We build industrial robots, lease them out and pay for their repairs ourselves.
We need an AC servo motor for one robot axis, with a holding brake and position feedback.

1. Rating: 850 W on a 200 V three-phase amplifier; 5.39 N m at 1500 rpm, 15 N m peak, 2500 rpm at most.
2. Mounting: the robot's seat is 180 mm square, with a 160 mm H7 bore over 4 mm deep and four M12 bolts on a 200 mm circle, on the diagonals. The bolts go in from the motor's side.
3. Shaft: the reducer's input gear has a 22 mm bore and a 6 mm keyway. It seats 8 mm ahead of the mounting face and is drawn on by an M6 bolt. The shaft ends 38 mm from that face; the key must reach 68 mm.
4. Shaft load: 490 N across the shaft's end and 98 N along it. Bearings to last 20,000 hours at 1500 rpm.
5. With power cut, hold 8 N m. The cabinet gives 24 V, 1 A for this.
6. At power-up, report angle and turns, including turns made while off. The cabinet supplies 5 V and a 3.6 V battery, and reads RS-422. The count must survive 8 hours with the cable off.
7. Room without plugs: 290 mm behind the mounting face, 160 mm wide behind the flange, 140 mm above the axis. Mass up to 16 kg.
8. Our harness has a power plug for MS3102E20-15P, coming from behind, and a 24-contact encoder plug, shell 16, 1 1/16-18 UNEF, coming from above.
9. IP65 with plugs on, in air of 0 to 40 °C. The reducer's grease reaches the motor's front.
10. Encoder electronics must be replaceable on the robot; bearings, seal and brake in our workshop, without disturbing winding or magnets.
11. 3,000 a year, at a works cost of about 450 euros.

# The design

**Torque from the room allowed**

5.39 N m at 157 rad/s is 847 W, so torque, not speed, sizes this motor. I have 290 mm of length and 160 mm of width, which is generous. That decides the magnets. Neodymium has roughly twice the field of ferrite in the gap and would need about half the stack, but it costs more and saves length that nobody asked for. I take ferrite arcs 7 mm thick on a 66 mm core. At their outer radius of 40 mm, over a 90 mm stack, the rated torque is a shear of 5.39 / (2π × 0.04² × 0.09) = 6 kPa, which ferrite can give in a self-cooled motor.

The stator has twelve teeth, each with its own coil, facing eight poles. A distributed winding would run more smoothly, but its end turns cross each other and take more length; these stand about 14 mm off the stack. Twelve slots and eight poles cog 24 times a turn, every 15°, so I split the magnets into two rows set 7.5° apart. One rotor sheet serves both rows: its keyway lies 3.75° off a magnet rib, and the second pack is turned over. Stator and rotor each take 180 sheets of 0.5 mm, or 540,000 a year of each kind, which pays for progressive dies.

I estimate 0.92 N m/A, to be tested. At 2500 rpm that gives 0.92 / √3 × 262 = 139 V between lines of the 200 V supply; the winding's own drop must still be added. Each coil holds 89 g of copper, about 11 m of doubled 0.75 mm wire. A phase is then about 1.2 Ω hot, and 6.2 A (5.39 / 0.92, with 6% more for drag) costs 3 × 6.2² × 1.2 = 138 W. That heat has to leave through the frame.

**A frame that makes room for the robot's bolts**

A plain square body 142 mm wide would put its corners on top of the M12 bolts. So the section has four lands, each 86 mm wide, with 138 mm round corners between them. The land behind the flange stays over 24 mm from each bolt's axis, enough for a head, washer and socket.

I compare a cast frame with an extruded one. The extrusion gives ten fins on each side and four bolt ways at no machining cost, so it wins on price. It can't include the flange, so the ends are separate castings, clamped by four M6 × 220 bolts. At only 5 kN each they give 20,000 × 0.15 × 0.065 = 195 N m of friction against the 15 N m peak. Spigots of 126 mm centre both ends, and the rear one's bore also holds the stator.

The stator is shrunk in, 0.15 mm tight at the least. With frame and stack at 75 °C, aluminium outgrows steel by 11.5 × 10⁻⁶ × 126 × 55 = 0.08 mm, so 0.07 mm remains. In a 6 mm wall that grips with some 1,000 N m, so the stack needs no key.

The front flange is sand-cast in A356, because the metal round its bearing is over 10 mm thick and a die casting would tend to be porous there. The rear housing, cover and elbow box have thin walls and repay dies at this volume.

**Shaft, bearings and brake**

The gear fixes a 22 mm shaft end. The seal needs a larger track behind the gear's shoulder, so I make that 28 mm, and the next standard bearing bore is 30 mm: a sealed 6006. A 6204 carries the rear. Their middles are 195.5 mm apart, and the load hangs 52.5 mm ahead of the front one. The front bearing carries 490 × 248 / 195.5 = 622 N and the rear 132 N. Adding 98 N of thrust and 130 N from the wave washer gives an equivalent load of about 790 N. With a rating of 13.2 kN the front bearing's fatigue life is about 50,000 hours at 1500 rpm.

The C45 shaft is weakest across the load at the 21.4 mm relief beside the gear's shoulder: 14.7 N m gives 15 MPa in bending, and 15 N m adds 8 MPa in torsion. A notch factor of 3 makes that 61 MPa combined, against about 250 MPa in fatigue. The key bears on 23 mm of its length and 3 mm of its height in the shaft, 9 mm from the axis, at 15,000 / 9 / (23 × 3) = 24 MPa, of some 100 allowed.

The front bearing is fixed both ways. The rear one floats in a steel sleeve, since shaft and frame grow differently.

The brake could go behind the rotor or in front. Behind, it would heat the encoder. In front it bolts to the flange, under the box where its leads arrive. It is a bought spring-applied unit of 10 N m, taking 19 W or 0.8 A at 24 V.

**Position with the power off**

A resolver is tough, but its analogue signals would need a converter to reach the cabinet's RS-422 input. I use a reflective glass disc read by one optical sensor, and a small magnet whose turns are counted from the cabinet's battery. A store on the board is to take over when the cable is off; I estimate thirteen hours, to be worked out from its capacity and the counter's current. Store and chips aren't in the model yet.

The sensor reads at 1.25 to 2.25 mm. A shim under the disc's hub sets 1.6 mm within 0.1, and warmth adds 0.15, so it stays between 1.5 and 1.85 mm. A moulded PPS base stands between the warm housing and the board, and two pegs locate the board. I allow for 97 °C there, against about 75 °C in the housing, so the chips must be 125 °C grades and the store a 105 °C grade.

**Cables and grease**

The power plug comes from behind, so a die-cast elbow box on top turns the leads through a right angle. Phase leads rise through a grommet, and the brake has a keyed plug under the box. The earth lug sits on bare milled metal. About 80 mm of spare lead lets the box lift off. The encoder receptacle stands on a pad on the rear housing, and its wires end in a plug on the board.

A lip seal faces the reducer's grease. The tie bolts' heads lie in that grease too, so each has a bonded seal. O-rings close the spigots and the cover; gaskets lie under the box and receptacles.

**Building and repairing it**

The wound, varnished stator drops into the hot frame. The rotor is built and balanced, then pressed into the flange with the brake released, and held by a circlip. Flange and rotor enter the stator together on a fixture, because the magnets pull hard. Everything on the rotor passes the 82 mm bore; the largest pieces are the magnet band at 80.6 mm and the plates at 79 mm. Then come the rear housing, tie bolts, box, encoder and cover.

Repair runs the same way back. Four screws free the cover and three the board. Retainer, cover, box, hub and earth all use M4 × 12 screws, so there is one M4 length to stock.

**Check against the brief**

1. Rating: torque and voltage are estimated, and to be tested. The winding temperature must first be worked out, with iron loss and the brake's 19 W added, and then tested. The polyester slot film, good for about 130 °C, sets the limit rather than the class F wire. There is no temperature sensor, so the amplifier must guard against overload; the buyer has yet to confirm that it does.
2. Mounting: met, with a 180 mm flange, a 160 h7 pilot 4 mm high and 13.5 mm holes.
3. Shaft: met, 22 h6, seated at 8 mm, ending at 38 mm, with the key to 68 mm. The key is gripped only by the two flanks of an open keyway over 23 mm, and could work loose with the gear off and be thrown at someone. This stays open: instructions packed with each motor must warn of it, and say that the key comes out before the shaft is run without its gear. They aren't written yet.
4. Shaft load: stresses are met, and fatigue life with 50,000 hours against 20,000; grease life must be worked out at the bearings' temperature, then tested.
5. Holding: met, 10 N m by the brake's rating and 0.8 A.
6. Position: not yet shown. The store and chips must be added to the board and the hours without the cable worked out, then all of it tested. The sensor's limits, and the ratings of the store and the board's plug at 97 °C, must be checked against their data sheets before boards are ordered, and any part that falls short replaced by one that suffices.
7. Room: met, 261 mm behind the face, 142 mm wide and 124 mm above the axis. Mass is estimated at 14 kg, to be weighed.
8. Plugs: met, by an MS3102E20-15P and a 24-pin shell 16. Both receptacles lie on the centreline, 120 mm apart between barrels, so the power cable must swing aside past the encoder plug.
9. IP65 and the temperature range: to be tested.
10. Repair: met for access. A new board must be taught the disc's run-out and its angle to the magnets, and the power leads are soldered. Bearing work needs a press and the rotor fixture.
11. Cost: not costed, so 450 euros isn't shown; every piece must be priced before release. Ferrite, the extruded frame, the shared rotor sheet and the common screw serve it.

design.py (build123d, millimetres) builds the pieces and their assembly, and ends with product, the parts list, where each made piece names the folder of its shop programs. Its other words: bodies: what moves as one, the first standing still; joins: how the copies of a body hold; joints: a tree, each at 0 in the pose drawn; flexible: thin and springy; cables: drawn only; order: each copy with the way it comes from, and how far; show: about six seconds of the product at work; stands: false if it is held, hung or bolted down; mounted: what a wall, door or bench holds; part_of: the larger machine; in_place: wound, tied or threaded where it sits; carries: the load of its use; yearly: how many are made in a year; spec: the ratings, loads, sizes and flows of such a product; drives: what moves each axis; tools: tool points with their payload; tolerances: datums, sizes and fits that matter, by piece. Part 1 of 2:

FILE: design.py
"""AC servo motor for a robot axis: 850 W, 200 V, 1500 rpm, with holding brake and absolute optical encoder.

Round pieces are built about their own Z, which points from the load toward the encoder; their Y points up.
A size that ends in _AT is a station: its distance behind the flange's mounting face.
"""
from collections import namedtuple
from math import cos, radians, sin, tan

from build123d import *


# ---------------------------------------------------------------- fits and fasteners
LEAD_IN, EDGE_BREAK = 0.5, 0.4
SLIP = 0.03                     # comes off a spigot or shaft
SPIGOT_PLAY = 0.04              # the spigots in the frame's H7 seats
SHRINK_FIT = 0.2                # stator in the frame heated to 170 C: 0.15 at the least, 0.07 in a frame at 75 C, and tight up to 120 C
SLEEVE_FIT = 0.09               # steel sleeve in the rear housing: 0.05 at the least, of which 75 C take 0.03
BEARING_FIT = 0.004             # journals over their bearings' bores
HUB_FIT = 0.035                 # the shaft in the rotor's packs, which go on hot
BRAKE_HUB_FIT = 0.045           # the shaft in the brake hub's H7 bore; the hub goes on at 230 C, and only this fit keeps it from sliding forward
PITCH = {3: 0.5, 4: 0.7, 5: 0.8, 6: 1.0}
CLEAR = {3: 3.4, 4: 4.5, 5: 5.5, 6: 6.6}
DRILL_POINT = 140
M4_LENGTH = 12
KEY, BRAKE_KEY = (6, 6, 3.5, 2.8), (10, 8, 5, 3.3)      # DIN 6885: width, height, depth in the shaft and in the hub
KEY_FIT = 0.03                  # P9: the keys are driven in
PLUG_FIT, RUBBER_FIT = 0.04, 0.2        # a plug over its socket; seal and grommet over their bores
GASKET, GASKET_SQUEEZED = 1, 0.8
TOOTHED_WASHER = (8, 4.3, 0.5)  # DIN 6798 A: outside, bore, thickness

# ---------------------------------------------------------------- body section
BODY, LAND, BARREL = 142, 86, 138
FIN, FIN_PITCH, FINS = 3, 8.25, 5               # five above and five below the middle of each side
TOP_GROOVE, TOP_GROOVES = 3.25, 2
TIE_CIRCLE, TIE_ANGLES, TIE_BORE = 140, (60, 120, 240, 300), 7
TIE_LENGTH, TIE_SEAT_AT, TIE_COUNTERBORE = 220, 5, 11.5
TIE_SEAL_OD, TIE_SEAL_ID, TIE_SEAL_T = 11, 6.7, 1           # bonded seals under the heads, which lie in the load's grease
DOWEL, DOWEL_LENGTH, DOWEL_DEPTH, DOWEL_PLAY, DOWEL_SPOT = 4, 10, 6, 0.3, (0, -67)
SPIGOT_D, SPIGOT, SPIGOT_BORE = 126, 8, 116
RING_CORD, RING_BORE, RING_GROOVE_D, RING_GROOVE, RING_OFFSET = 2, 122, 122.9, 2.65, 2.5

# ---------------------------------------------------------------- front flange
FLANGE, FLANGE_T, FLANGE_CORNER, FLANGE_LAND = 180, 10, 12, 3
BOLT_CIRCLE, BOLT_HOLE = 200, 13.5
PILOT_D, PILOT = 160, 4                         # h7, for the robot's casting
SAND_DRAFT, FLANGE_PARTING = 3, 6
FACE_POCKET = (30, 60, 5, 10)                   # inner and outer radius, floor's station, rib
BACK_POCKET = (38, 57, 13, 14)                  # the same, between the brake's lugs
SEAL_D, SEAL_OD, SEAL_W, SEAL_BACKING = 28, 47, 7, 43       # lip seal DIN 3760 A
FRONT_BEARING = (30, 55, 13, 38.2)              # 6006: bore, outside, width, inner ring
FRONT_BEARING_AT, FRONT_SHOULDER = 8, 50
RETAINER_OD, RETAINER_ID, RETAINER_T, RETAINER_CIRCLE, RETAINER_NIP = 76, 49, 3.04, 64, 0.15
RETAINER_AT = FRONT_BEARING_AT + FRONT_BEARING[2]
BRAKE_D, BRAKE_AT, BRAKE_L, BRAKE_CIRCLE, BRAKE_PILOT = 100, 29, 29, 90, 2
BRAKE_BORE, BRAKE_HUB_D, BRAKE_HUB_FLATS, BRAKE_SCREW = 35, 52, 45, 40
BRAKE_HUB_L, BRAKE_HUB_LEAD = BRAKE_L, 3        # the hub centres the disc and is through it before the journal meets its bearing
BRAKE_MAGNET, BRAKE_PLATE, BRAKE_DISC_D, BRAKE_GAP = 17, 4, 78, 0.15
DIAGONALS = (45, 135, 225, 315)
AXIS_HEIGHT = FLANGE / 2

# ---------------------------------------------------------------- frame
FRAME_AT, FRAME_L = FLANGE_T + FLANGE_LAND, 197
FRAME_BORE, FRAME_LEAD_IN = 124, (0.7, 2)       # as extruded; the cone that takes an O-ring in
# Under the elbow box, across the top and by station: the openings for the phase leads and over the brake's socket
LEAD_HOLE, LEAD_SPOT, BRAKE_SPOT = 12, (11, 58), (-12.5, 48.5)
EARTH_SPOT, EARTH_SEAT, EARTH_SINK, LUG_REACH = (-1, 47), 9.5, 0.3, 6.5     # the lug's seat is milled, and masked from the paint

# ---------------------------------------------------------------- stator
SHEET, STACK, STACK_AT = 0.5, 90, 90
SHEETS = round(STACK / SHEET)
STATOR_BORE, SLOTS, TOOTH, SLOT_MOUTH, SLOT_TOP, SLOT_FLOOR, SLOT_CORNER = 82, 12, 8, 3, 43.5, 56, 1
HALF_SLOT = 180 / SLOTS
FIRST_TOOTH = 60
# Creepage from the wire to the iron: 3.35 round the liner's ends, 6 between its lips and the wedge.
LINER, LINER_PROUD, LINER_MOUTH, WEDGE, SEPARATOR, STRIP_CORNER = 0.35, 3, 3.4, 1, 0.5, 0.5
LINER_L = STACK + 2 * LINER_PROUD
CAP_EDGE, CAP_HIGH, CAP_WALL, CAP_OD, CAP_ID, CAP_TAB = 1.5, 14, 2, 121, 115, (41.2, 42.9, 14)
CAP_T = LINER_PROUD + CAP_EDGE                  # the turns begin to bend where the liner ends
NOTCH_W, NOTCH_FLOOR = 4, 61                    # lines the sheets up on the stacking fixture, and the stack in the gripper

# ---------------------------------------------------------------- rotor
POLES, CORE_D, CORE_BORE, ROW_SHIFT = 8, 66, 36, 7.5
CORE_RIB, CORE_HOLE, CORE_HOLE_CIRCLE = (1, 2.6), 7, 51
MAGNET_T, MAGNET_L, MAGNET_ARC, MAGNET_EDGE, BAND = 7, 44.5, 40, 2, 0.3      # the rows are shorter than the stack, so the nut never bears on them
PLATE_D, PLATE_T, PUNCHED_PLAY = 79, 4.76, 0.1
NUT_THREAD, NUT_PITCH, NUT_D, NUT_W = 35, 1.5, 52, 8        # KM7
NUT_AT = STACK_AT + STACK + PLATE_T

# ---------------------------------------------------------------- shaft
SHAFT_D, SHAFT_OUT = 22, 38
KEY_OUT = 30                                    # the drive key juts from its open keyway, into the long hub of the reducer's input gear
DRIVE_KEY_L = 56                                # its inner end is round, and seats in the keyway's end
END_THREAD = 20                                 # M6, for the bolt that draws that gear onto the shoulder
TRACK_AT, JOURNAL_AT, COLLAR_D, COLLAR_W = -8, 3.5, 42, 6
BRAKE_KEY_L = 22
FRONT_CLIP, REAR_CLIP, CLIP_PLAY = (28.6, 3.5, 1.5), (19, 2.6, 1.2), 0.1       # DIN 471: groove's diameter, width, thickness
RELIEF, RELIEF_DEPTH, THREAD_RELIEF_D, THREAD_RELIEF = 2, 0.3, 32.6, 3
THREAD_END_AT, REAR_SHOULDER_D = 195, 26
REAR_BEARING = (20, 47, 14, 28.6)               # 6204
REAR_BEARING_AT = 203
STUB_D, STUB_AT, SHAFT_END_AT = 12, 220, 230

# ---------------------------------------------------------------- rear housing and cover
HOUSING_AT, HOUSING_L, HOUSING_CORNER = FRAME_AT + FRAME_L, 39, 140
PAD_W, PAD_TOP = 46, 75
DIE_DRAFT, CORE_DRAFT = 0.8, 2
WEB, ROOM_D, BOSS_D, BOSS_END, BOSS_BORE = 4.5, 127.3, 62, 13, 30
SLEEVE_D = 53                                   # the steel seat of the floating bearing
WEB_RIBS, WEB_RIB, WEB_FILLET = 6, (3, 5), 1.5
LAND_WALL, ROOM_DRAFT = 2.4, 1
# Cores in the lands: the land's direction, depth, from and to across it
LAND_CORES = ((0, 33, 13, 40), (0, 33, -40, -13), (90, 31, -30, -16), (-90, 31, 19, 30), (-90, 22, 13, 25))
PAD_CORE = (90, 6, -12, 12)                     # the same, ahead of the receptacle's opening
WAVE_ROOM, WAVE_PRESS, WAVE_T, WAVE_OD, WAVE_ID = 2, 0.2, 0.46, 46, 38.4
WAVE_AT = REAR_BEARING_AT + REAR_BEARING[2]
COVER_AT, COVER_D, COVER_RIM, COVER_DRUM, COVER_DEPTH, COVER_ROUND = HOUSING_AT + HOUSING_L, 138, 2.5, 130, 12, 8.5
COVER_WALL, COVER_SPIGOT_D, COVER_SPIGOT, COVER_EAR = 2.5, 128, 3, 10
COVER_RING, COVER_CORD, COVER_RING_SEAT_D, COVER_RING_SEAT = 125, 1.5, 132.2, 1.15      # the ring is stretched 2.4% onto the spigot

# ---------------------------------------------------------------- elbow box, receptacles, labels
BOX_AT, FOOT, FOOT_T, FOOT_CORNER, FOOT_HOLES = 60, 60, 5, 4, 50
HOOD_BACK, HOOD_FRONT, HOOD_W, HOOD_H, HOOD_EDGE, HOOD_BLEND = 17, 21.5, 44, 52, 3, 2
HOOD_BROW, BROW_BLEND = 10, 8                   # the bevel over the front, and the radius at both its edges
HOOD_WALL, HOOD_BACK_WALL, HOOD_DRAFT = 3, 6, 1.3
HOOD_RIB = (7.4, 11.5)                          # behind the receptacle's screws: depth from the seat, distance from the middle
FACING = 1.2                                    # stock on the receptacles' seats
POWER_HEIGHT = 29
# A receptacle: its square flange and holes, the coupling thread, the barrel's length from the flange and the plain nose at its end.
Shell = namedtuple("Shell", "flange flange_t holes thread length nose bore back panel_hole insert_face pin")
# Thread 1 1/4-18 UNEF, flange and holes of MIL-DTL-5015, shell 20.
POWER_SHELL = Shell(flange=38.1, flange_t=3.2, holes=29.4, thread=31.75, length=15.9, nose=0,
                    bore=27.2, back=28.6, panel_hole=29.5, insert_face=4.5, pin=2.4)
# Thread 1 1/16-18 UNEF, flange and holes of MIL-DTL-83723 series III, shell 16.
SIGNAL_SHELL = Shell(flange=31.75, flange_t=2.4, holes=24.6, thread=27, length=22, nose=3.5, bore=22.8, pin=1,
                     back=22.2, panel_hole=24, insert_face=8.5)
SHELL_CORNER, SHELL_CHAMFER, NOSE_STEP, SHELL_KEY = 3.5, 0.7, 1.1, 1.6
SHELL_BACK, SHELL_SCREW, PIN_OUT, PIN_CUP = 12, 8, 10, 4
SIGNAL_AT = HOUSING_AT + 21
LABEL, LABEL_AT, LABEL_T, LABEL_CORNER, DOT, DOT_SPOT = (56, 58), 148, 0.2, 1, 8, (22, 111)

# ---------------------------------------------------------------- encoder
BASE_AT, BASE_D, BASE_H, BASE_WALL, BASE_PILOT, BASE_BORE = HOUSING_AT + BOSS_END, 64, 16, 2.5, 3, 25
POST_D, POST_CIRCLE, POST_ANGLES, POST_SCREW = 8, 68, (35, 145, 270), 25
BOARD_AT, BOARD_D, BOARD_T, BOARD_BORE = BASE_AT + BASE_H, 78, 1.6, 10
PEG, PEG_PLAY, PEG_BOSS, PEG_H, PEG_ANGLES = 3, 0.05, 4.4, 2.5, (180, 0)    # they locate the board: a hole beside the sensor, a slot opposite
PEG_CIRCLE, PEG_SLOT = 64, 3.6
# The reflective sensor reads at a gap of 1.25 to 2.25, and up to 0.5 off its track; the gap grows by 0.15 as the frame warms.
TRACK_R, SENSOR_H, READ_GAP = 23.5, 0.9, 1.6
DISC_D, DISC_BORE, DISC_T, COUNT_MAGNET = 56, 18, 1, (24, 1)
DISC_AT = BOARD_AT - SENSOR_H - READ_GAP - DISC_T
SHIM = (18, STUB_D, 0.5)                        # DIN 988, picked from 0.1 to 1 to set the gap within 0.1
HUB_AT, HUB_D, HUB_FLANGE_D, HUB_FLANGE, HUB_SCREW_SEAT, HUB_POCKET = STUB_AT + SHIM[2], 20, 28, 2, 13.5, 8.5
# Sockets: ways, pitch, length beyond the outer ways, width, height, and the top of the plug over the socket's foot.
ENCODER_SOCKET, SOCKET_Y = (12, 1.25, 4.5, 4.3, 4, 7.3), 22        # JST GH
BRAKE_SOCKET, BRAKE_SOCKET_Y = (2, 2.5, 5, 5.8, 7, 17), 49


# ================================================================ helpers
def polar(circle, angles):
    """Places at the given angles on a circle of that diameter."""
    return [(circle / 2 * cos(radians(a)), circle / 2 * sin(radians(a))) for a in angles]


def square(pitch):
    return [(i * pitch / 2, j * pitch / 2) for i, j in ((1, 1), (-1, 1), (-1, -1), (1, -1))]


def thread_depth(d, engaged):
    """How deep a blind hole is tapped for a screw that enters so far."""
    return round(engaged + 1.5 * PITCH[d] + 0.3, 1)


def drill_depth(d, tapped):
    return round(tapped + 2 * PITCH[d], 1)


def half_section(corners):
    """Half the section of a round piece, from corners (radius, z) or (radius, z, chamfer or fillet, size)."""
    with BuildSketch(Plane.XZ) as section:
        Polygon(*[corner[:2] for corner in corners], align=None)
        for r, z, *edge in corners:
            if edge:
                edge[0](section.vertices().sort_by_distance((r, z))[0], edge[1])
    return section.sketch


def blind_hole(d, depth, thread=0, tapped=0):
    """A drilled hole down from z = 0 with the drill's point, and its thread at the major diameter."""
    mouth = [(thread / 2, 0), (thread / 2, -tapped), (d / 2, -tapped)] if thread else [(d / 2, 0)]
    with BuildPart() as hole:
        revolve(half_section([(0, 0), *mouth, (d / 2, -depth), (0, -depth - d / 2 / tan(radians(DRILL_POINT / 2)))]))
    return hole.part


def tapped_hole(d, tapped):
    return blind_hole(d - PITCH[d], drill_depth(d, tapped), d, tapped)


def facing(z, way):
    """The plane at z whose normal is the way that a face looks; x and y stay the piece's when it looks along +Z."""
    return Plane(origin=(0, 0, z), x_dir=(way, 0, 0), z_dir=(0, 0, way))


def top_plane(y):
    """The plane on top of the body: its x runs across, its y toward the load."""
    return Plane(origin=(0, y, 0), x_dir=(1, 0, 0), z_dir=(0, 1, 0))


def face_at(part, z):
    """The largest flat face of a piece across its axis at z."""
    return part.faces().filter_by(Plane.XY).filter_by_position(Axis.Z, z - 0.01, z + 0.01).sort_by(SortBy.AREA)[-1]


def ring(outside, bore, width, edge=0):
    with BuildPart() as part:
        with BuildSketch():
            Circle(outside / 2)
            Circle(bore / 2, mode=Mode.SUBTRACT)
        extrude(amount=width)
        if edge:
            chamfer(part.edges().filter_by(GeomType.CIRCLE), edge)
    return part.part


def body_outline(grow, corner_d, radius, pad_top=0):
    """The body's four lands with the round corners between them."""
    with BuildSketch() as outline:
        Rectangle(BODY + 2 * grow, LAND + 2 * grow)
        Rectangle(LAND + 2 * grow, BODY + 2 * grow)
        Circle(corner_d / 2 + grow)
        if pad_top:
            Rectangle(PAD_W, pad_top, align=(Align.CENTER, Align.MIN))
        fillet(outline.vertices(), radius)
    return outline.sketch


# Tapped depths, from what each screw passes through.
RETAINER_TAP = thread_depth(4, M4_LENGTH - RETAINER_T - RETAINER_NIP)
BRAKE_TAP = thread_depth(5, BRAKE_SCREW - BRAKE_L)
FOOT_TAP = thread_depth(4, M4_LENGTH - FOOT_T - GASKET_SQUEEZED - TOOTHED_WASHER[2])
TIE_TAP = thread_depth(6, TIE_SEAT_AT - TIE_SEAL_T + TIE_LENGTH - HOUSING_AT)
COVER_TAP = thread_depth(4, M4_LENGTH - COVER_RIM)
POWER_TAP, SIGNAL_TAP = (thread_depth(3, SHELL_SCREW - shell.flange_t - GASKET_SQUEEZED) for shell in (POWER_SHELL, SIGNAL_SHELL))
POST_TAP = thread_depth(3, POST_SCREW - BOARD_T - BASE_H)
HUB_TAP = thread_depth(4, M4_LENGTH - (STUB_AT + HUB_SCREW_SEAT - SHAFT_END_AT))
DOWEL_HOLE = DOWEL_LENGTH - DOWEL_DEPTH + 1


def spigot(root, way):
    """A spigot for the frame with its O-ring groove, from its root at z to its end."""
    r, groove = (SPIGOT_D - SPIGOT_PLAY) / 2, root + way * RING_OFFSET
    return [(r, root), (r, groove), (RING_GROOVE_D / 2, groove), (RING_GROOVE_D / 2, groove + way * RING_GROOVE),
            (r, groove + way * RING_GROOVE), (r, root + way * SPIGOT, chamfer, LEAD_IN)]


# ================================================================ front flange
FLANGE_FRONT_BORE = [(SEAL_OD / 2, -PILOT, chamfer, LEAD_IN), (SEAL_OD / 2, SEAL_W - PILOT), (SEAL_BACKING / 2, SEAL_W - PILOT)]
FLANGE_BACK_BORE = [
    (BRAKE_D / 2 + SLIP, BRAKE_AT + BRAKE_PILOT, chamfer, LEAD_IN), (BRAKE_D / 2 + SLIP, BRAKE_AT),
    (RETAINER_OD / 2 + 1, BRAKE_AT), (RETAINER_OD / 2 + 1, RETAINER_AT - RETAINER_NIP),
    (FRONT_BEARING[1] / 2, RETAINER_AT - RETAINER_NIP, chamfer, LEAD_IN), (FRONT_BEARING[1] / 2, FRONT_BEARING_AT),
    (FRONT_SHOULDER / 2, FRONT_BEARING_AT), (FRONT_SHOULDER / 2, FRONT_BEARING_AT - 2), (SEAL_BACKING / 2, FRONT_BEARING_AT - 2)]
LUG_END = BRAKE_D / 2 + 4


def flange_pockets(pocket, mouth):
    """Four cast pockets between diagonal ribs, from their floor out to the station mouth."""
    inner, outer, floor, rib = pocket
    with BuildPart() as pockets:
        with BuildSketch(Plane.XY.offset(floor)) as plan:
            Circle(outer)
            Circle(inner, mode=Mode.SUBTRACT)
            for angle in DIAGONALS[:2]:
                Rectangle(3 * outer, rib, rotation=angle, mode=Mode.SUBTRACT)
            fillet(plan.vertices(), 5)
        extrude(amount=mouth - floor, taper=-SAND_DRAFT)
        fillet(pockets.edges().filter_by_position(Axis.Z, floor - 0.01, floor + 0.01), 3)
    return pockets.part


def flange_plate(stock):
    """The square plate and the land that the frame stands on, with stock on the two faces that are turned."""
    with BuildPart() as front:
        with BuildSketch() as outline:
            RectangleRounded(FLANGE, FLANGE, FLANGE_CORNER)
        extrude(amount=FLANGE_PARTING + stock, taper=2)
    with BuildPart() as plate:
        extrude(facing(FLANGE_PARTING, 1) * outline.sketch, amount=FLANGE_T - FLANGE_PARTING, taper=2)
        fillet(plate.edges().group_by(Axis.Z)[-1], 1)
        add(facing(FLANGE_PARTING, -1) * front.part)
        extrude(Plane.XY.offset(FLANGE_T) * body_outline(1.5, BARREL, 3), amount=FLANGE_LAND + stock, taper=10)
        fillet(plate.faces().filter_by(Plane.XY).sort_by(Axis.Z)[-2].inner_wires()[0].edges(), 2)
    return plate.part


def make_front_flange():
    with BuildPart() as flange:
        add(flange_plate(0))
        chamfer([edge for z in (0, FRAME_AT) for edge in face_at(flange, z).outer_wire().edges()], EDGE_BREAK)
        revolve(half_section([(0, -PILOT), (PILOT_D / 2, -PILOT, chamfer, LEAD_IN), (PILOT_D / 2, 0), (0, 0)]))
        revolve(half_section([(0, FRAME_AT), *spigot(FRAME_AT, 1), (LUG_END, FRAME_AT + SPIGOT),
                              (LUG_END, BRAKE_AT + BRAKE_PILOT), (0, BRAKE_AT + BRAKE_PILOT)]))
        add(flange_pockets(FACE_POCKET, -PILOT - 1), mode=Mode.SUBTRACT)
        chamfer([edge for pocket in face_at(flange, -PILOT).inner_wires() for edge in pocket.edges()], EDGE_BREAK)
        add(flange_pockets(BACK_POCKET, BRAKE_AT + BRAKE_PILOT + 1), mode=Mode.SUBTRACT)
        revolve(half_section([(0, -PILOT - 1), (SEAL_OD / 2 + 2, -PILOT - 1), (SEAL_OD / 2 + 2, -PILOT), *FLANGE_FRONT_BORE, *FLANGE_BACK_BORE[::-1],
                              (LUG_END, BRAKE_AT + BRAKE_PILOT), (LUG_END, BRAKE_AT + BRAKE_PILOT + 1), (0, BRAKE_AT + BRAKE_PILOT + 1)]), mode=Mode.SUBTRACT)
        with Locations(facing(0, -1), facing(FLANGE_T, 1)), Locations(*polar(BOLT_CIRCLE, DIAGONALS)):
            CounterSinkHole(BOLT_HOLE / 2, BOLT_HOLE / 2 + EDGE_BREAK, FLANGE_T, 90)
        with Locations(facing(-PILOT, -1)), Locations(*polar(TIE_CIRCLE, TIE_ANGLES)):
            CounterBoreHole(CLEAR[6] / 2, TIE_COUNTERBORE / 2, PILOT + TIE_SEAT_AT)
            CounterSinkHole(TIE_COUNTERBORE / 2, TIE_COUNTERBORE / 2 + EDGE_BREAK, PILOT, 90)
        with Locations(facing(RETAINER_AT - RETAINER_NIP, 1)), Locations(*polar(RETAINER_CIRCLE, DIAGONALS)):
            add(tapped_hole(4, RETAINER_TAP), mode=Mode.SUBTRACT)
        with Locations(facing(BRAKE_AT, 1)), Locations(*polar(BRAKE_CIRCLE, DIAGONALS)):
            add(tapped_hole(5, BRAKE_TAP), mode=Mode.SUBTRACT)
        with Locations((*DOWEL_SPOT, FRAME_AT)):
            add(blind_hole(DOWEL + DOWEL_PLAY, DOWEL_HOLE), mode=Mode.SUBTRACT)
    return flange.part


def make_bearing_retainer():
    with BuildPart() as retainer:
        with BuildSketch():
            Circle(RETAINER_OD / 2)
            Circle(RETAINER_ID / 2, mode=Mode.SUBTRACT)
            with Locations(*polar(RETAINER_CIRCLE, DIAGONALS)):
                Circle(CLEAR[4] / 2, mode=Mode.SUBTRACT)
        extrude(amount=RETAINER_T)
    return retainer.part


# ================================================================ frame
def frame_section():
    """The extruded profile: finned sides, flat top and bottom with two grooves along each edge, four ways for the tie bolts."""
    with BuildSketch() as section:
        Circle(BARREL / 2)
        Rectangle(LAND, BODY)
        with Locations(*[(0, side * ((LAND - FIN) / 2 - k * FIN_PITCH)) for side in (1, -1) for k in range(FINS)]):
            Rectangle(BODY, FIN)
        with Locations(*[(i * (LAND / 2 - FIN - TOP_GROOVE / 2 - k * (FIN + TOP_GROOVE)), j * BODY / 2)
                         for i in (1, -1) for j in (1, -1) for k in range(TOP_GROOVES)]):
            Rectangle(TOP_GROOVE, 2 * FIN, mode=Mode.SUBTRACT)
        fillet(section.vertices().filter_by(lambda v: min(abs(v.X), abs(v.Y)) > LAND / 2 - 0.1 and max(abs(v.X), abs(v.Y)) < BARREL / 2), 2.5)
        fillet(section.vertices().filter_by(lambda v: min(abs(v.X), abs(v.Y)) < LAND / 2 - 0.1 or max(abs(v.X), abs(v.Y)) > BARREL / 2), 0.6)
        Circle(FRAME_BORE / 2, mode=Mode.SUBTRACT)
        with Locations(*polar(TIE_CIRCLE, TIE_ANGLES)):
            Circle(TIE_BORE / 2, mode=Mode.SUBTRACT)
    return section.sketch


FRAME_SEATS = ((0, SPIGOT + 2), (FRAME_L, STACK_AT - FRAME_AT))     # mouth and floor: for the flange; for stator and rear housing
FOOT_SPOTS = [(x, BOX_AT + y) for x, y in square(FOOT_HOLES)]


def make_frame():
    with BuildPart() as frame:
        extrude(frame_section(), amount=FRAME_L)
        for (mouth, floor), way in zip(FRAME_SEATS, (1, -1)):
            revolve(half_section([(0, mouth), (SPIGOT_D / 2 + FRAME_LEAD_IN[0], mouth), (SPIGOT_D / 2, mouth + way * FRAME_LEAD_IN[1]),
                                  (SPIGOT_D / 2, floor), (0, floor)]), mode=Mode.SUBTRACT)
            with Locations(facing(mouth, -way)), Locations(DOWEL_SPOT):
                add(blind_hole(DOWEL, DOWEL_DEPTH + 1), mode=Mode.SUBTRACT)
        with Locations(top_plane(BODY / 2)):
            with Locations(*[(x, FRAME_AT - at) for x, at in FOOT_SPOTS]):
                add(tapped_hole(4, FOOT_TAP), mode=Mode.SUBTRACT)
            for d, (x, at) in ((LEAD_HOLE, LEAD_SPOT), (LEAD_HOLE, BRAKE_SPOT), (4, EARTH_SPOT)):
                with Locations((x, FRAME_AT - at)):
                    Hole(d / 2, BODY / 4)
        with BuildSketch(top_plane(BODY / 2)), Locations((EARTH_SPOT[0], FRAME_AT - EARTH_SPOT[1] - LUG_REACH / 2)):
            SlotCenterToCenter(LUG_REACH, EARTH_SEAT, rotation=90)
        extrude(amount=-EARTH_SINK, mode=Mode.SUBTRACT)
    return frame.part


# ================================================================ stator
def slot_side(u, inset=0):
    """Half the width of a slot at u from the axis, measured inset inside the tooth's flank."""
    return u * tan(radians(HALF_SLOT)) - (TOOTH / 2 + inset) / cos(radians(HALF_SLOT))


def slot_corners(mouth):
    """One slot along X, from its mouth: (x, y, corner radius)."""
    side = [(mouth, SLOT_MOUTH / 2, 0), (SLOT_TOP, SLOT_MOUTH / 2, 0), (SLOT_TOP, slot_side(SLOT_TOP), 0.4),
            (SLOT_FLOOR, slot_side(SLOT_FLOOR), SLOT_CORNER)]
    return [(x, -y, r) for x, y, r in side] + side[::-1]


def rounded_outline(corners):
    with BuildSketch() as outline:
        Polygon(*[corner[:2] for corner in corners], align=None)
        for x, y, r in corners:
            if r:
                fillet(outline.vertices().sort_by_distance((x, y))[0], r)
    return outline.sketch


NOTCH = [(i * NOTCH_W / 2, y, 0.3) for i, y in ((-1, NOTCH_FLOOR), (1, NOTCH_FLOOR), (1, SPIGOT_D / 2 + 0.7), (-1, SPIGOT_D / 2 + 0.7))]


def make_stator_lamination():
    with BuildPart() as sheet:
        with BuildSketch():
            Circle((SPIGOT_D + SHRINK_FIT) / 2)
            Circle(STATOR_BORE / 2, mode=Mode.SUBTRACT)
            with PolarLocations(0, SLOTS, HALF_SLOT):
                add(rounded_outline(slot_corners(STATOR_BORE / 2 - 1)), mode=Mode.SUBTRACT)
            add(rounded_outline(NOTCH), mode=Mode.SUBTRACT)
        extrude(amount=SHEET)
    return sheet.part


def insulator_pockets():
    """They hollow the bars over the teeth from the stack's side."""
    with BuildPart() as pockets:
        with BuildSketch(), PolarLocations((SLOT_TOP + SLOT_FLOOR) / 2, SLOTS):
            RectangleRounded(SLOT_FLOOR - SLOT_TOP - 1, TOOTH - 2 * CAP_WALL, 1)
        extrude(amount=CAP_T - CAP_WALL, taper=2)
    return pockets.part


def make_end_insulator():
    """Covers yoke and teeth at one end of the stack; its rim and tabs keep the end turns in place."""
    tab_in, tab_out, tab_w = CAP_TAB
    with BuildPart() as tooth:
        with BuildSketch(Plane.YZ.offset(tab_in + 0.5)) as bar:
            Rectangle(TOOTH, CAP_T, align=(Align.CENTER, Align.MIN))
            fillet(bar.vertices().group_by(Axis.Y)[-1], CAP_EDGE)
        extrude(amount=CAP_ID / 2 - tab_in)
        with BuildSketch(), Locations(((tab_in + tab_out) / 2, 0)):
            Rectangle(tab_out - tab_in, tab_w)
        extrude(amount=CAP_HIGH - CAP_T, taper=1)
    lean = CAP_HIGH * tan(radians(1))
    with BuildPart() as cap:
        revolve(half_section([(CAP_ID / 2, 0), (CAP_OD / 2, 0), (CAP_OD / 2 - lean / 4, CAP_WALL), (CAP_ID / 2 + CAP_WALL + lean, CAP_WALL, fillet, 0.5),
                              (CAP_ID / 2 + CAP_WALL, CAP_HIGH), (CAP_ID / 2 + lean, CAP_HIGH)]))
        with PolarLocations(0, SLOTS):
            add(tooth.part)
        add(insulator_pockets(), mode=Mode.SUBTRACT)
    return cap.part


def make_slot_liner():
    """Lines floor and flanks of a slot; its two lips fold in under the tooth tips, and the wedge laps them."""
    with BuildPart() as liner:
        with BuildSketch():
            for inset, mode in ((0, Mode.ADD), (LINER, Mode.SUBTRACT)):
                side = [(u, slot_side(u, inset), SLOT_CORNER - inset) for u in (SLOT_TOP + inset, SLOT_FLOOR - inset)]
                add(rounded_outline([(x, -y, r) for x, y, r in side] + side[::-1]), mode=mode)
            with Locations((SLOT_TOP, 0)):
                Rectangle(4 * LINER, LINER_MOUTH, mode=Mode.SUBTRACT)
        extrude(amount=LINER_L)
    return liner.part


def strip(width, length, thickness, corner=STRIP_CORNER):
    with BuildPart() as part:
        with BuildSketch():
            RectangleRounded(width, length, corner)
        extrude(amount=thickness)
    return part.part


WEDGE_TOP = SLOT_TOP + LINER
WEDGE_W = round(2 * slot_side(WEDGE_TOP, LINER) - 0.8, 1)
COIL_TOP, COIL_FLOOR = WEDGE_TOP + WEDGE, SLOT_FLOOR - LINER
SEPARATOR_W = round(COIL_FLOOR - COIL_TOP - 0.05, 1)


def make_slot_wedge():
    return strip(WEDGE_W, LINER_L, WEDGE)


def make_phase_separator():
    return strip(SEPARATOR_W, LINER_L, SEPARATOR)


COIL_BEND = TOOTH / 2 + LINER - CAP_EDGE        # the turns bend about lines this far from the tooth's middle
END_TURN_IN = 45.3                              # the end turns are formed back, clear of the wedges' way


def make_coil():
    """48 turns of two 0.75 mm wires round the tooth that lies along X; bare copper fills 45% of its room."""
    # The turns and their varnish are one body
    edge = SLOT_CORNER - LINER
    with BuildPart() as quarter:
        with BuildSketch() as side:
            add(rounded_outline([(COIL_TOP, -SEPARATOR / 2, 0), (COIL_TOP, -slot_side(COIL_TOP, LINER), 0),
                                 (COIL_FLOOR, -slot_side(COIL_FLOOR, LINER), edge), (COIL_FLOOR, -SEPARATOR / 2, 0)]), rotation=HALF_SLOT)
        straight = STACK / 2 + CAP_T - CAP_EDGE
        extrude(amount=straight)
        revolve(Pos(Z=straight) * side.sketch, Axis((0, COIL_BEND, straight), (1, 0, 0)), 90)
        extrude(quarter.faces().filter_by(Plane.XZ).sort_by(Axis.Z)[-1], amount=COIL_BEND, dir=(0, -1, 0))
        with Locations((END_TURN_IN, 0, straight)):
            Box(TOOTH, STACK, STACK, align=(Align.MAX, Align.CENTER, Align.MIN), mode=Mode.SUBTRACT)
        mirror(about=Plane.XZ)
        mirror(about=Plane.XY)
    return quarter.part


# ================================================================ rotor
RIB_ANGLE = 90 + ROW_SHIFT / 2      # a rib's place against the keyway: a sheet that is turned over shifts its row of magnets
CORE_HOLES = polar(CORE_HOLE_CIRCLE, [RIB_ANGLE + (k + 0.5) * 360 / POLES for k in range(POLES)])


def core_keyway():
    with BuildSketch() as keyway, Locations((0, CORE_BORE / 2)):
        RectangleRounded(KEY[0] + PUNCHED_PLAY, 2 * KEY[3], 0.25)
    return keyway.sketch


def make_rotor_lamination():
    with BuildPart() as sheet:
        with BuildSketch():
            Circle(CORE_D / 2)
            with PolarLocations(CORE_D / 2, POLES, RIB_ANGLE):
                RectangleRounded(2 * CORE_RIB[0], CORE_RIB[1], 0.4)
            Circle(CORE_BORE / 2, mode=Mode.SUBTRACT)
            add(core_keyway(), mode=Mode.SUBTRACT)
            with Locations(*CORE_HOLES):
                Circle(CORE_HOLE / 2, mode=Mode.SUBTRACT)
        extrude(amount=SHEET)
    return sheet.part


def make_balance_plate():
    return ring(PLATE_D, CORE_BORE + PUNCHED_PLAY, PLATE_T)


def make_magnet():
    """A ferrite arc about X, thinned at its edges."""
    with BuildPart() as magnet:
        with BuildSketch() as arc:
            Circle(CORE_D / 2 + MAGNET_T)
            Circle(CORE_D / 2, mode=Mode.SUBTRACT)
            Polygon((0, 0), *polar(2 * CORE_D, (-MAGNET_ARC / 2, MAGNET_ARC / 2)), align=None, mode=Mode.INTERSECT)
            chamfer(arc.vertices().sort_by_distance((0, 0))[-2:], MAGNET_EDGE)
        extrude(amount=MAGNET_L)
    return magnet.part


def make_magnet_band():
    return ring(CORE_D + 2 * (MAGNET_T + BAND), CORE_D + 2 * MAGNET_T, STACK)


def make_lock_nut():
    with BuildPart() as nut:
        revolve(half_section([(NUT_THREAD / 2, 0), (NUT_D / 2, 0, chamfer, LEAD_IN), (NUT_D / 2, NUT_W, chamfer, 2), (NUT_THREAD / 2, NUT_W)]))
        with PolarLocations(NUT_D / 2, 4):
            Box(4, 5, 2 * NUT_W, mode=Mode.SUBTRACT)
    return nut.part


COLLAR_AT = STACK_AT - PLATE_T
BRAKE_END_AT = BRAKE_AT + BRAKE_L
RELIEF_AT = STACK_AT + STACK + 2      # the seat ends inside the rear balance plate, which leaves the nut 2.8 of take-up
# The shaft from the load end: diameter, the station where it ends, the chamfer on its free edge.
SHAFT_FRONT = [(SHAFT_D, TRACK_AT, 1), (SEAL_D, JOURNAL_AT, 0.8), (FRONT_BEARING[0] + BEARING_FIT, RETAINER_AT, 0.4),
               (BRAKE_BORE + BRAKE_HUB_FIT, BRAKE_END_AT, 0.4), (COLLAR_D, COLLAR_AT - COLLAR_W / 2, LEAD_IN)]
# The same from the encoder end.
SHAFT_REAR = [(STUB_D - SLIP / 3, STUB_AT, LEAD_IN), (REAR_BEARING[0] + BEARING_FIT, REAR_BEARING_AT, LEAD_IN), (REAR_SHOULDER_D, THREAD_END_AT, LEAD_IN),
              (NUT_THREAD, RELIEF_AT, 1), (CORE_BORE + HUB_FIT, COLLAR_AT, 0.4), (COLLAR_D, COLLAR_AT - COLLAR_W / 2, LEAD_IN)]
# Grooves: the station of the front flank, width, diameter.
FRONT_GROOVES = [(FRONT_BEARING_AT - FRONT_CLIP[2] - CLIP_PLAY, FRONT_CLIP[2] + CLIP_PLAY, FRONT_CLIP[0]), (TRACK_AT - RELIEF, RELIEF, SHAFT_D - 2 * RELIEF_DEPTH),
                 (RETAINER_AT - RELIEF, RELIEF, FRONT_BEARING[0] - 2 * RELIEF_DEPTH), (BRAKE_END_AT - RELIEF, RELIEF, BRAKE_BORE - 2 * RELIEF_DEPTH)]
REAR_GROOVES = [(WAVE_AT, REAR_CLIP[2] + CLIP_PLAY, REAR_CLIP[0]), (STUB_AT, RELIEF, STUB_D - 2 * RELIEF_DEPTH), (REAR_BEARING_AT, RELIEF, REAR_BEARING[0] - 2 * RELIEF_DEPTH),
                (RELIEF_AT, THREAD_RELIEF, THREAD_RELIEF_D), (COLLAR_AT, RELIEF, CORE_BORE - 2 * RELIEF_DEPTH)]
# Keyways: the station of the key's middle, its length, the shaft's diameter, its section. The first runs out through the shaft's end.
KEYWAYS = [(DRIVE_KEY_L / 2 - KEY_OUT - SHAFT_OUT, DRIVE_KEY_L, SHAFT_D, KEY),
           (BRAKE_END_AT - RELIEF - 1 - BRAKE_KEY_L / 2, BRAKE_KEY_L, BRAKE_BORE, BRAKE_KEY), (STACK_AT + STACK / 2, STACK - 10, CORE_BORE, KEY)]


def stepped(start, steps, stock=lambda d: 0):
    """The corners of a stepped shaft from its end at start; stock gives what is left on a diameter."""
    corners = []
    for d, end, edge in steps:
        r = (d + stock(d)) / 2
        corners += [(r, start, chamfer, edge), (r, end)]
        start = end
    return corners


def make_shaft():
    with BuildPart() as shaft:
        revolve(half_section([(0, -SHAFT_OUT), *stepped(-SHAFT_OUT, SHAFT_FRONT), *stepped(SHAFT_END_AT, SHAFT_REAR)[-2::-1], (0, SHAFT_END_AT)]))
        for at, width, d in FRONT_GROOVES + REAR_GROOVES:
            revolve(half_section([(d / 2, at), (COLLAR_D, at), (COLLAR_D, at + width), (d / 2, at + width)]), mode=Mode.SUBTRACT)
        for at, length, d, (width, height, depth, _) in KEYWAYS:
            with BuildSketch(top_plane(d / 2 - depth)), Locations((0, -at)):
                SlotOverall(length, width - KEY_FIT, rotation=90)
            extrude(amount=height, mode=Mode.SUBTRACT)
        with Locations(facing(-SHAFT_OUT, -1)):
            add(tapped_hole(6, END_THREAD), mode=Mode.SUBTRACT)
        with Locations(facing(SHAFT_END_AT, 1)):
            add(tapped_hole(4, HUB_TAP), mode=Mode.SUBTRACT)
    return shaft.part


def make_key(length, width, height, square_end=False):
    """Form A has two round ends; form AB is square toward the load."""
    with BuildPart() as key:
        with BuildSketch():
            SlotOverall(length, width, rotation=90)
            if square_end:
                Rectangle(width, length / 2, align=(Align.CENTER, Align.MIN))
        extrude(amount=height)
        chamfer(key.edges().group_by(Axis.Z)[-1], 0.3)
    return key.part


# ================================================================ rear housing and cover
WAVE_SEAT = WAVE_AT + WAVE_ROOM - HOUSING_AT
ROOM_FLOOR_R = ROOM_D / 2 - (HOUSING_L - WEB) * tan(radians(ROOM_DRAFT))
HOUSING_BORE = [(SLEEVE_D / 2, -SPIGOT, chamfer, LEAD_IN), (SLEEVE_D / 2, WAVE_SEAT), (BOSS_BORE / 2, WAVE_SEAT), (BOSS_BORE / 2, BOSS_END)]
HOUSING_MOUTH = [(COVER_RING_SEAT_D / 2, HOUSING_L), (COVER_RING_SEAT_D / 2, HOUSING_L - COVER_RING_SEAT),
                 (COVER_SPIGOT_D / 2, HOUSING_L - COVER_RING_SEAT, chamfer, 0.3), (COVER_SPIGOT_D / 2, HOUSING_L - COVER_SPIGOT - 1)]
SHELL_SPOTS = [(x, SIGNAL_AT - HOUSING_AT + y) for x, y in square(SIGNAL_SHELL.holes)]


def housing_casting(stock):
    """The rear housing as it leaves the die, with stock on the faces that are turned."""
    tip, flare = -SPIGOT - stock, SPIGOT * tan(radians(CORE_DRAFT))
    with BuildPart() as casting:
        extrude(Plane.XY.offset(-stock) * body_outline(0, HOUSING_CORNER, 1.5, PAD_TOP + FACING), amount=HOUSING_L + 2 * stock, taper=DIE_DRAFT)
        revolve(half_section([(0, 1), (SPIGOT_D / 2 + stock + flare, 1), (SPIGOT_D / 2 + stock, tip), (0, tip)]))
        revolve(half_section([(BOSS_D / 2, tip), (BOSS_D / 2 + flare, 0, fillet, WEB_FILLET), (SPIGOT_BORE / 2 - flare, 0, fillet, WEB_FILLET), (SPIGOT_BORE / 2, tip)]), mode=Mode.SUBTRACT)
        revolve(half_section([(0, BOSS_END + stock), (BOSS_D / 2, BOSS_END + stock), (BOSS_D / 2 + flare, WEB, fillet, WEB_FILLET), (ROOM_FLOOR_R, WEB, fillet, WEB_FILLET),
                              (ROOM_D / 2, HOUSING_L + 1), (0, HOUSING_L + 1)]), mode=Mode.SUBTRACT)
        for angle in POST_ANGLES:
            with BuildSketch(Plane.XY.offset(BOSS_END + stock)), PolarLocations(POST_CIRCLE / 2 - POST_D / 2, 1, angle):
                SlotOverall(2 * POST_D, POST_D)
            extrude(amount=WEB - 1 - BOSS_END - stock, taper=-CORE_DRAFT)
        with BuildSketch(Plane.XY.offset(-WEB_RIB[1])), PolarLocations((BOSS_D + SPIGOT_BORE) / 4, WEB_RIBS):
            Rectangle((SPIGOT_BORE - BOSS_D) / 2 + 3, WEB_RIB[0])
        extrude(amount=WEB_RIB[1] + 1, taper=-2 * CORE_DRAFT)
        add(land_cores(), mode=Mode.SUBTRACT)
    return casting.part


def land_cores(grow=0):
    """The pockets that keep the walls even where the lands stand out from the round room."""
    outer, inner = BODY / 2 - LAND_WALL + grow, ROOM_D / 2 + LAND_WALL - grow
    opposite = [(180 - angle, depth, -end, -start) for angle, depth, start, end in LAND_CORES]
    with BuildPart() as cores:
        for angle, depth, *span in (*LAND_CORES, *opposite, PAD_CORE):
            start, end = span[0] - grow, span[1] + grow
            corners = [(outer, start), (outer, end), *[((inner ** 2 - v ** 2) ** 0.5, v) for v in (end, start)]]
            with BuildSketch(Plane.XY.offset(-1)):
                add(rounded_outline([(*corner, 1.5) for corner in corners]), rotation=angle)
            extrude(amount=depth + 1 + grow, taper=1.2)
    return cores.part


def make_rear_housing():
    with BuildPart() as housing:
        add(housing_casting(0))
        revolve(half_section([(BODY, 0), *spigot(0, -1), (SPIGOT_BORE / 2, -SPIGOT), (SPIGOT_BORE / 2, -SPIGOT - 1), (BODY, -SPIGOT - 1)]), mode=Mode.SUBTRACT)
        revolve(half_section([(0, -SPIGOT - 1), (BOSS_D / 2, -SPIGOT - 1), (BOSS_D / 2, -SPIGOT), *HOUSING_BORE, (0, BOSS_END)]), mode=Mode.SUBTRACT)
        revolve(half_section([(0, HOUSING_L), *HOUSING_MOUTH, (0, HOUSING_MOUTH[-1][1])]), mode=Mode.SUBTRACT)
        for z, way, spots, d, depth in ((0, -1, polar(TIE_CIRCLE, TIE_ANGLES), 6, TIE_TAP), (HOUSING_L, 1, polar(TIE_CIRCLE, TIE_ANGLES), 4, COVER_TAP),
                                        (BOSS_END, 1, polar(POST_CIRCLE, POST_ANGLES), 3, POST_TAP)):
            with Locations(facing(z, way)), Locations(*spots):
                add(tapped_hole(d, depth), mode=Mode.SUBTRACT)
        with Locations(*polar(TIE_CIRCLE, TIE_ANGLES)):
            Hole((4 - PITCH[4]) / 2)
        with Locations(facing(0, -1)), Locations(DOWEL_SPOT):
            add(blind_hole(DOWEL + DOWEL_PLAY, DOWEL_HOLE), mode=Mode.SUBTRACT)
        chamfer([edge for z in (0, HOUSING_L) for edge in face_at(housing, z).outer_wire().edges()], EDGE_BREAK)
        # The pad is milled flat, and its edges are broken all round.
        split(bisect_by=top_plane(PAD_TOP - EDGE_BREAK), keep=Keep.BOTTOM)
        extrude(housing.faces().sort_by(Axis.Y)[-1], amount=EDGE_BREAK, taper=45)
        with Locations(top_plane(PAD_TOP)):
            with Locations((0, HOUSING_AT - SIGNAL_AT)):
                CounterSinkHole(SIGNAL_SHELL.panel_hole / 2, SIGNAL_SHELL.panel_hole / 2 + EDGE_BREAK, PAD_TOP / 4, 90)
            with Locations(*[(x, -z) for x, z in SHELL_SPOTS]):
                add(tapped_hole(3, SIGNAL_TAP), mode=Mode.SUBTRACT)
    return housing.part


SLEEVE_L = SPIGOT + WAVE_SEAT


def make_bearing_sleeve():
    """The floating bearing slides in steel; the sleeve goes in either way round."""
    return ring(SLEEVE_D + SLEEVE_FIT, REAR_BEARING[1], SLEEVE_L, LEAD_IN)


COVER_SEAT = [((COVER_SPIGOT_D - 2 * SLIP) / 2, -COVER_SPIGOT, chamfer, LEAD_IN), ((COVER_SPIGOT_D - 2 * SLIP) / 2, 0)]


def cover_body(seat):
    """The cover with the given corners on its spigot and seat."""
    lean = COVER_DEPTH * tan(radians(3))
    inside, base = COVER_DRUM / 2 - COVER_WALL - 1, seat[-1][1]
    with BuildPart() as cover:
        with BuildSketch(Plane.XY.offset(base)) as rim:
            Circle(COVER_D / 2)
            with Locations(*polar(TIE_CIRCLE, TIE_ANGLES)):
                Circle(COVER_EAR / 2)
            fillet(rim.vertices().filter_by(lambda v: abs(v.Y) > TIE_CIRCLE / 4 and abs(Vector(v).length - COVER_D / 2) < 0.1), 2)
        extrude(amount=COVER_RIM - base, taper=3)
        revolve(half_section([(0, seat[0][1]), *seat, (COVER_DRUM / 2 + 1, base), (COVER_DRUM / 2 + 1, COVER_RIM), (COVER_DRUM / 2, COVER_RIM, fillet, 0.8),
                              (COVER_DRUM / 2 - lean, COVER_DEPTH, fillet, COVER_ROUND), (0, COVER_DEPTH)]))
        revolve(half_section([(0, seat[0][1]), (inside + lean / 2, seat[0][1]), (inside - lean / 2, COVER_DEPTH - COVER_WALL, fillet, COVER_ROUND - COVER_WALL - 1),
                              (0, COVER_DEPTH - COVER_WALL)]), mode=Mode.SUBTRACT)
    return cover.part


def make_rear_cover():
    with BuildPart() as cover:
        add(cover_body(COVER_SEAT))
        with Locations(*polar(TIE_CIRCLE, TIE_ANGLES)):
            Hole(CLEAR[4] / 2)
    return cover.part


# ================================================================ elbow box: X toward the load, Z up from its foot
SEAT_EDGE = FOOT_T + HOOD_BLEND + 1     # where the receptacle's milled seat begins


def hood(back, front, width, height, inset, edge, base):
    """The hood, or its room where the bevel over the front lies inset from the outside."""
    with BuildPart() as part:
        with BuildSketch(Plane.XY.offset(base)), Locations(((front - back) / 2, 0)):
            Rectangle(front + back, width)
        extrude(amount=height - base, taper=HOOD_DRAFT)
        chamfer(part.edges().group_by(Axis.Z)[-1].sort_by(Axis.X)[-1], HOOD_BROW - inset * (2 - 2 ** 0.5))
        fillet(part.edges().filter_by(Axis.Y).filter_by(lambda e: e.center().X > 0 and e.center().Z > base + 1), BROW_BLEND - inset)
        fillet(part.edges().filter_by(lambda e: e.center().Z > base + 1 and abs(e.center().Y) > 1 or e.center().Z > height - 0.1 and e.center().X < 0), edge)
    return part.part


def box_room():
    """The inside of the hood, with a rib in each rear corner so that the receptacle's screws end blind."""
    depth, inner = HOOD_RIB
    with BuildPart() as room:
        add(hood(HOOD_BACK - HOOD_BACK_WALL + 1, HOOD_FRONT - HOOD_WALL, HOOD_W - 2 * HOOD_WALL, HOOD_H - HOOD_WALL, HOOD_WALL, 1.5, -1))
        with BuildSketch(Plane.XY.offset(-1)), Locations(*[(depth / 2 - HOOD_BACK, side * (inner + HOOD_W / 2) / 2) for side in (1, -1)]):
            RectangleRounded(depth, HOOD_W / 2 - inner, 1.5)
        extrude(amount=HOOD_H, taper=-1, mode=Mode.SUBTRACT)
    return room.part


def box_casting(stock):
    """The elbow box as it leaves the die, with stock under its foot."""
    with BuildPart() as box:
        with BuildSketch(Plane.XY.offset(-stock)):
            RectangleRounded(FOOT, FOOT, FOOT_CORNER)
        extrude(amount=FOOT_T + stock, taper=2)
        fillet(box.edges().group_by(Axis.Z)[-1], 1)
        add(hood(HOOD_BACK + FACING + 0.4, HOOD_FRONT, HOOD_W, HOOD_H, 0, HOOD_EDGE, 1))
        fillet(box.faces().filter_by(Plane.XY).sort_by(Axis.Z)[1].inner_wires()[0].edges(), HOOD_BLEND)
        add(box_room(), mode=Mode.SUBTRACT)
    return box.part


def make_elbow_box():
    seat = Plane(origin=(-HOOD_BACK, 0, POWER_HEIGHT), x_dir=(0, 1, 0), z_dir=(-1, 0, 0))
    with BuildPart() as box:
        add(box_casting(0))
        with Locations((-HOOD_BACK, 0, SEAT_EDGE)):
            Box(FOOT, FOOT, HOOD_H, align=(Align.MAX, Align.CENTER, Align.MIN), mode=Mode.SUBTRACT)
        with Locations(*square(FOOT_HOLES)):
            Hole(CLEAR[4] / 2, FOOT_T + 1)
        with Locations(seat):
            Hole(POWER_SHELL.panel_hole / 2, HOOD_RIB[0] + 2)
            with Locations(*square(POWER_SHELL.holes)):
                add(tapped_hole(3, POWER_TAP), mode=Mode.SUBTRACT)
    return box.part


GASKET_WINDOW = (HOOD_BACK - HOOD_BACK_WALL + 1, HOOD_FRONT - HOOD_WALL, HOOD_W / 2 - HOOD_WALL, 3)     # back, front, side, corner

def make_box_gasket():
    back, front, side, corner = GASKET_WINDOW
    with BuildPart() as gasket:
        with BuildSketch():
            RectangleRounded(FOOT, FOOT, FOOT_CORNER)
            with Locations(((front - back) / 2, 0)):
                RectangleRounded(front + back, 2 * side, corner, mode=Mode.SUBTRACT)
            with Locations(*square(FOOT_HOLES)):
                Circle(CLEAR[4] / 2, mode=Mode.SUBTRACT)
        extrude(amount=GASKET)
    return gasket.part


def make_rating_label():
    return strip(*LABEL, LABEL_T, LABEL_CORNER)


def make_inspection_dot():
    with BuildPart() as dot:
        with BuildSketch():
            Circle(DOT / 2)
        extrude(amount=LABEL_T)
    return dot.part


# ================================================================ encoder
def make_encoder_base():
    """Closes the disc's room, keeps the frame's heat from the board, and locates it by two pegs."""
    lean, r = BASE_H * tan(radians(1)), BASE_D / 2
    with BuildPart() as base:
        revolve(half_section([(BASE_BORE / 2, -BASE_PILOT), (BOSS_BORE / 2 - 0.05, -BASE_PILOT, chamfer, LEAD_IN), (BOSS_BORE / 2 - 0.05, 0), (r + lean, 0), (r, BASE_H),
                              (r - BASE_WALL + 2 * lean, BASE_H), (r - BASE_WALL + lean, BASE_WALL, fillet, 1), (BASE_BORE / 2 + lean / 2, BASE_WALL)]))
        with BuildSketch(), Locations(*polar(POST_CIRCLE, POST_ANGLES)):
            Circle(POST_D / 2)
        extrude(amount=BASE_H, taper=1)
        with BuildSketch(), Locations(*polar(PEG_CIRCLE, PEG_ANGLES)):
            Circle(PEG_BOSS / 2)
        extrude(amount=BASE_H, taper=1)
        with BuildSketch(Plane.XY.offset(BASE_H)), Locations(*polar(PEG_CIRCLE, PEG_ANGLES)):
            Circle((PEG - PEG_PLAY) / 2)
        extrude(amount=PEG_H)
        chamfer(base.edges().group_by(Axis.Z)[-1], LEAD_IN)
        with BuildSketch(), Locations(*polar(POST_CIRCLE, POST_ANGLES)):
            Circle(CLEAR[3] / 2)
        extrude(amount=BASE_H, taper=-0.6, mode=Mode.SUBTRACT)
    return base.part


DISC_SEAT = DISC_AT - HUB_AT
HUB_L = DISC_SEAT + DISC_T + COUNT_MAGNET[1]
HUB_BORE_DEPTH = SHAFT_END_AT - STUB_AT + 0.5
HUB_DISC_SIDE = [(DISC_BORE / 2 - SLIP, HUB_L, chamfer, 0.3), (DISC_BORE / 2 - SLIP, DISC_SEAT), (HUB_FLANGE_D / 2, DISC_SEAT, chamfer, 0.3)]
HUB_SHAFT_SIDE = [(HUB_D / 2, 0, chamfer, LEAD_IN), (HUB_D / 2, DISC_SEAT - HUB_FLANGE), (HUB_FLANGE_D / 2, DISC_SEAT - HUB_FLANGE, chamfer, 0.3)]
HUB_BORE = [(STUB_D / 2, 0, chamfer, LEAD_IN), (STUB_D / 2, HUB_BORE_DEPTH), (CLEAR[4] / 2, HUB_BORE_DEPTH)]


def make_encoder_hub():
    with BuildPart() as hub:
        revolve(half_section([*HUB_SHAFT_SIDE, *HUB_DISC_SIDE[::-1], (HUB_POCKET / 2, HUB_L), (HUB_POCKET / 2, HUB_SCREW_SEAT),
                              (CLEAR[4] / 2, HUB_SCREW_SEAT), *HUB_BORE[::-1]]))
    return hub.part


BOARD_HOLE = 3.5
PEG_SPOTS = polar(PEG_CIRCLE, PEG_ANGLES)


def make_encoder_board():
    with BuildPart() as board:
        with BuildSketch():
            Circle(BOARD_D / 2)
            Circle(BOARD_BORE / 2, mode=Mode.SUBTRACT)
            with Locations(*polar(POST_CIRCLE, POST_ANGLES)):
                Circle(BOARD_HOLE / 2, mode=Mode.SUBTRACT)
            with Locations(PEG_SPOTS[0]):
                Circle(PEG / 2, mode=Mode.SUBTRACT)
            with Locations(PEG_SPOTS[1]):
                SlotOverall(PEG_SLOT, PEG, mode=Mode.SUBTRACT)
        extrude(amount=BOARD_T)
    return board.part


def plug_outline(sizes, fit):
    """The plug's section, with the rib that keys it."""
    ways, pitch, ends, width, *_ = sizes
    with BuildSketch() as outline:
        Rectangle((ways - 1) * pitch + ends - 2 + fit, width - 1.8 + fit)
        with Locations((0, width / 2 - 0.9)):
            Rectangle(2.5, 0.8)
    return outline.sketch


def make_socket(sizes, foot=0):
    """A socket for that plug, with a foot of that length on +Y."""
    ways, pitch, ends, width, height, _ = sizes
    with BuildPart() as socket:
        Box((ways - 1) * pitch + ends, width, height, align=(Align.CENTER, Align.CENTER, Align.MIN))
        if foot:
            Box(width, width / 2 + foot, 2, align=(Align.CENTER, Align.MIN, Align.MIN))
        extrude(Plane.XY.offset(1) * plug_outline(sizes, 0), amount=height, mode=Mode.SUBTRACT)
    return socket.part


def make_plug(sizes):
    with BuildPart() as plug:
        extrude(plug_outline(sizes, PLUG_FIT), amount=sizes[-1] - 1)
    return plug.part


# ================================================================ standard parts and bought units
def bearing_rings(bearing):
    """The inner ring and the outer ring of a bearing that is sealed on both sides."""
    # Balls, cage and seals are one with the outer ring
    bore, outside, width, shoulder = bearing
    ball = 0.28 * (outside - bore)
    with BuildPart() as inner:
        add(ring(shoulder, bore, width, 0.5))
        with Locations((0, 0, width / 2)):
            Torus((bore + outside) / 4, ball / 2 + 0.03, mode=Mode.SUBTRACT)
    with BuildPart() as outer:
        add(ring(outside, shoulder + 0.5, width, 0.5))
        with Locations((0, 0, width / 2)):
            Torus((bore + outside) / 4, ball / 2)
    return inner.part, outer.part


def make_circlip(groove_d, width, thickness):
    with BuildPart() as clip:
        with BuildSketch():
            with Locations((0, -0.5)):
                Circle(groove_d / 2 + width - 0.5)
            with Locations(*polar(groove_d + 4.4, (78, 102))):
                Circle(2.1)
                Circle(1, mode=Mode.SUBTRACT)
            Circle(groove_d / 2, mode=Mode.SUBTRACT)
            Rectangle(1.5, groove_d, align=(Align.CENTER, Align.MIN), mode=Mode.SUBTRACT)
        extrude(amount=thickness)
    return clip.part


def make_wave_washer():
    """Four waves, 3.8 high when free: in its room of 2 it presses with 130 N."""
    # It is drawn near its working height, and without its gap
    rise = (WAVE_ROOM + WAVE_PRESS - WAVE_T) / 2
    rims = [Edge.make_spline([(*polar(d, [a])[0], rise * (1 - cos(radians(4 * a)))) for a in range(0, 360, 10)], periodic=True) for d in (WAVE_ID, WAVE_OD)]
    with BuildPart() as washer:
        add(Solid.extrude(Face.make_surface_from_curves(*rims), (0, 0, WAVE_T)))
    return washer.part


def make_lip_seal():
    """Its lip, drawn free, faces the load's grease."""
    r, out = SEAL_D / 2, (SEAL_OD + RUBBER_FIT) / 2
    with BuildPart() as seal:
        revolve(half_section([(out, 0), (out, SEAL_W, chamfer, LEAD_IN), (r + 0.6, SEAL_W), (r + 0.6, 3.5), (r - 0.2, 1.8), (r + 0.8, 0.8), (r + 2.4, 0.8),
                              (r + 2.4, SEAL_W - 1.8), (out - 1.8, SEAL_W - 1.8), (out - 1.8, 0)]))
    return seal.part


def make_o_ring(bore, cord):
    with BuildPart() as o_ring:
        Torus((bore + cord) / 2, cord / 2)
    return o_ring.part


def make_brake_body():
    """Magnet with coil and springs, armature, four spacers and the end plate; a pad on the magnet carries the socket."""
    disc_at = BRAKE_MAGNET + BRAKE_PLATE
    with BuildPart() as brake:
        revolve(half_section([(BRAKE_HUB_D / 2 + 1, 0), (BRAKE_D / 2, 0, chamfer, LEAD_IN), (BRAKE_D / 2, BRAKE_MAGNET), (BRAKE_D / 2 - 1, BRAKE_MAGNET),
                              (BRAKE_D / 2 - 1, disc_at), (BRAKE_HUB_D / 2 + 1, disc_at)]))
        with Locations((0, 0, BRAKE_L - BRAKE_PLATE)):
            add(ring(BRAKE_D, BRAKE_HUB_D + 6, BRAKE_PLATE))
        with Locations((BRAKE_SPOT[0], BRAKE_SOCKET_Y, BRAKE_MAGNET)):
            Box(BRAKE_SOCKET[3], 4, 10, align=(Align.CENTER, Align.MAX, Align.MAX))
        with BuildSketch(Plane.XY.offset(disc_at)), Locations(*polar(BRAKE_CIRCLE, DIAGONALS)):
            Circle(3.9)
        extrude(amount=BRAKE_L - BRAKE_PLATE - disc_at)
        with Locations(*polar(BRAKE_CIRCLE, DIAGONALS)):
            Hole(CLEAR[5] / 2)
    return brake.part


def brake_hub_outline(play):
    """A square with turned corners; one corner is at the top."""
    with BuildSketch() as outline:
        Rectangle(BRAKE_HUB_FLATS + play, BRAKE_HUB_FLATS + play, rotation=45)
        Circle((BRAKE_HUB_D + play) / 2, mode=Mode.INTERSECT)
    return outline.sketch
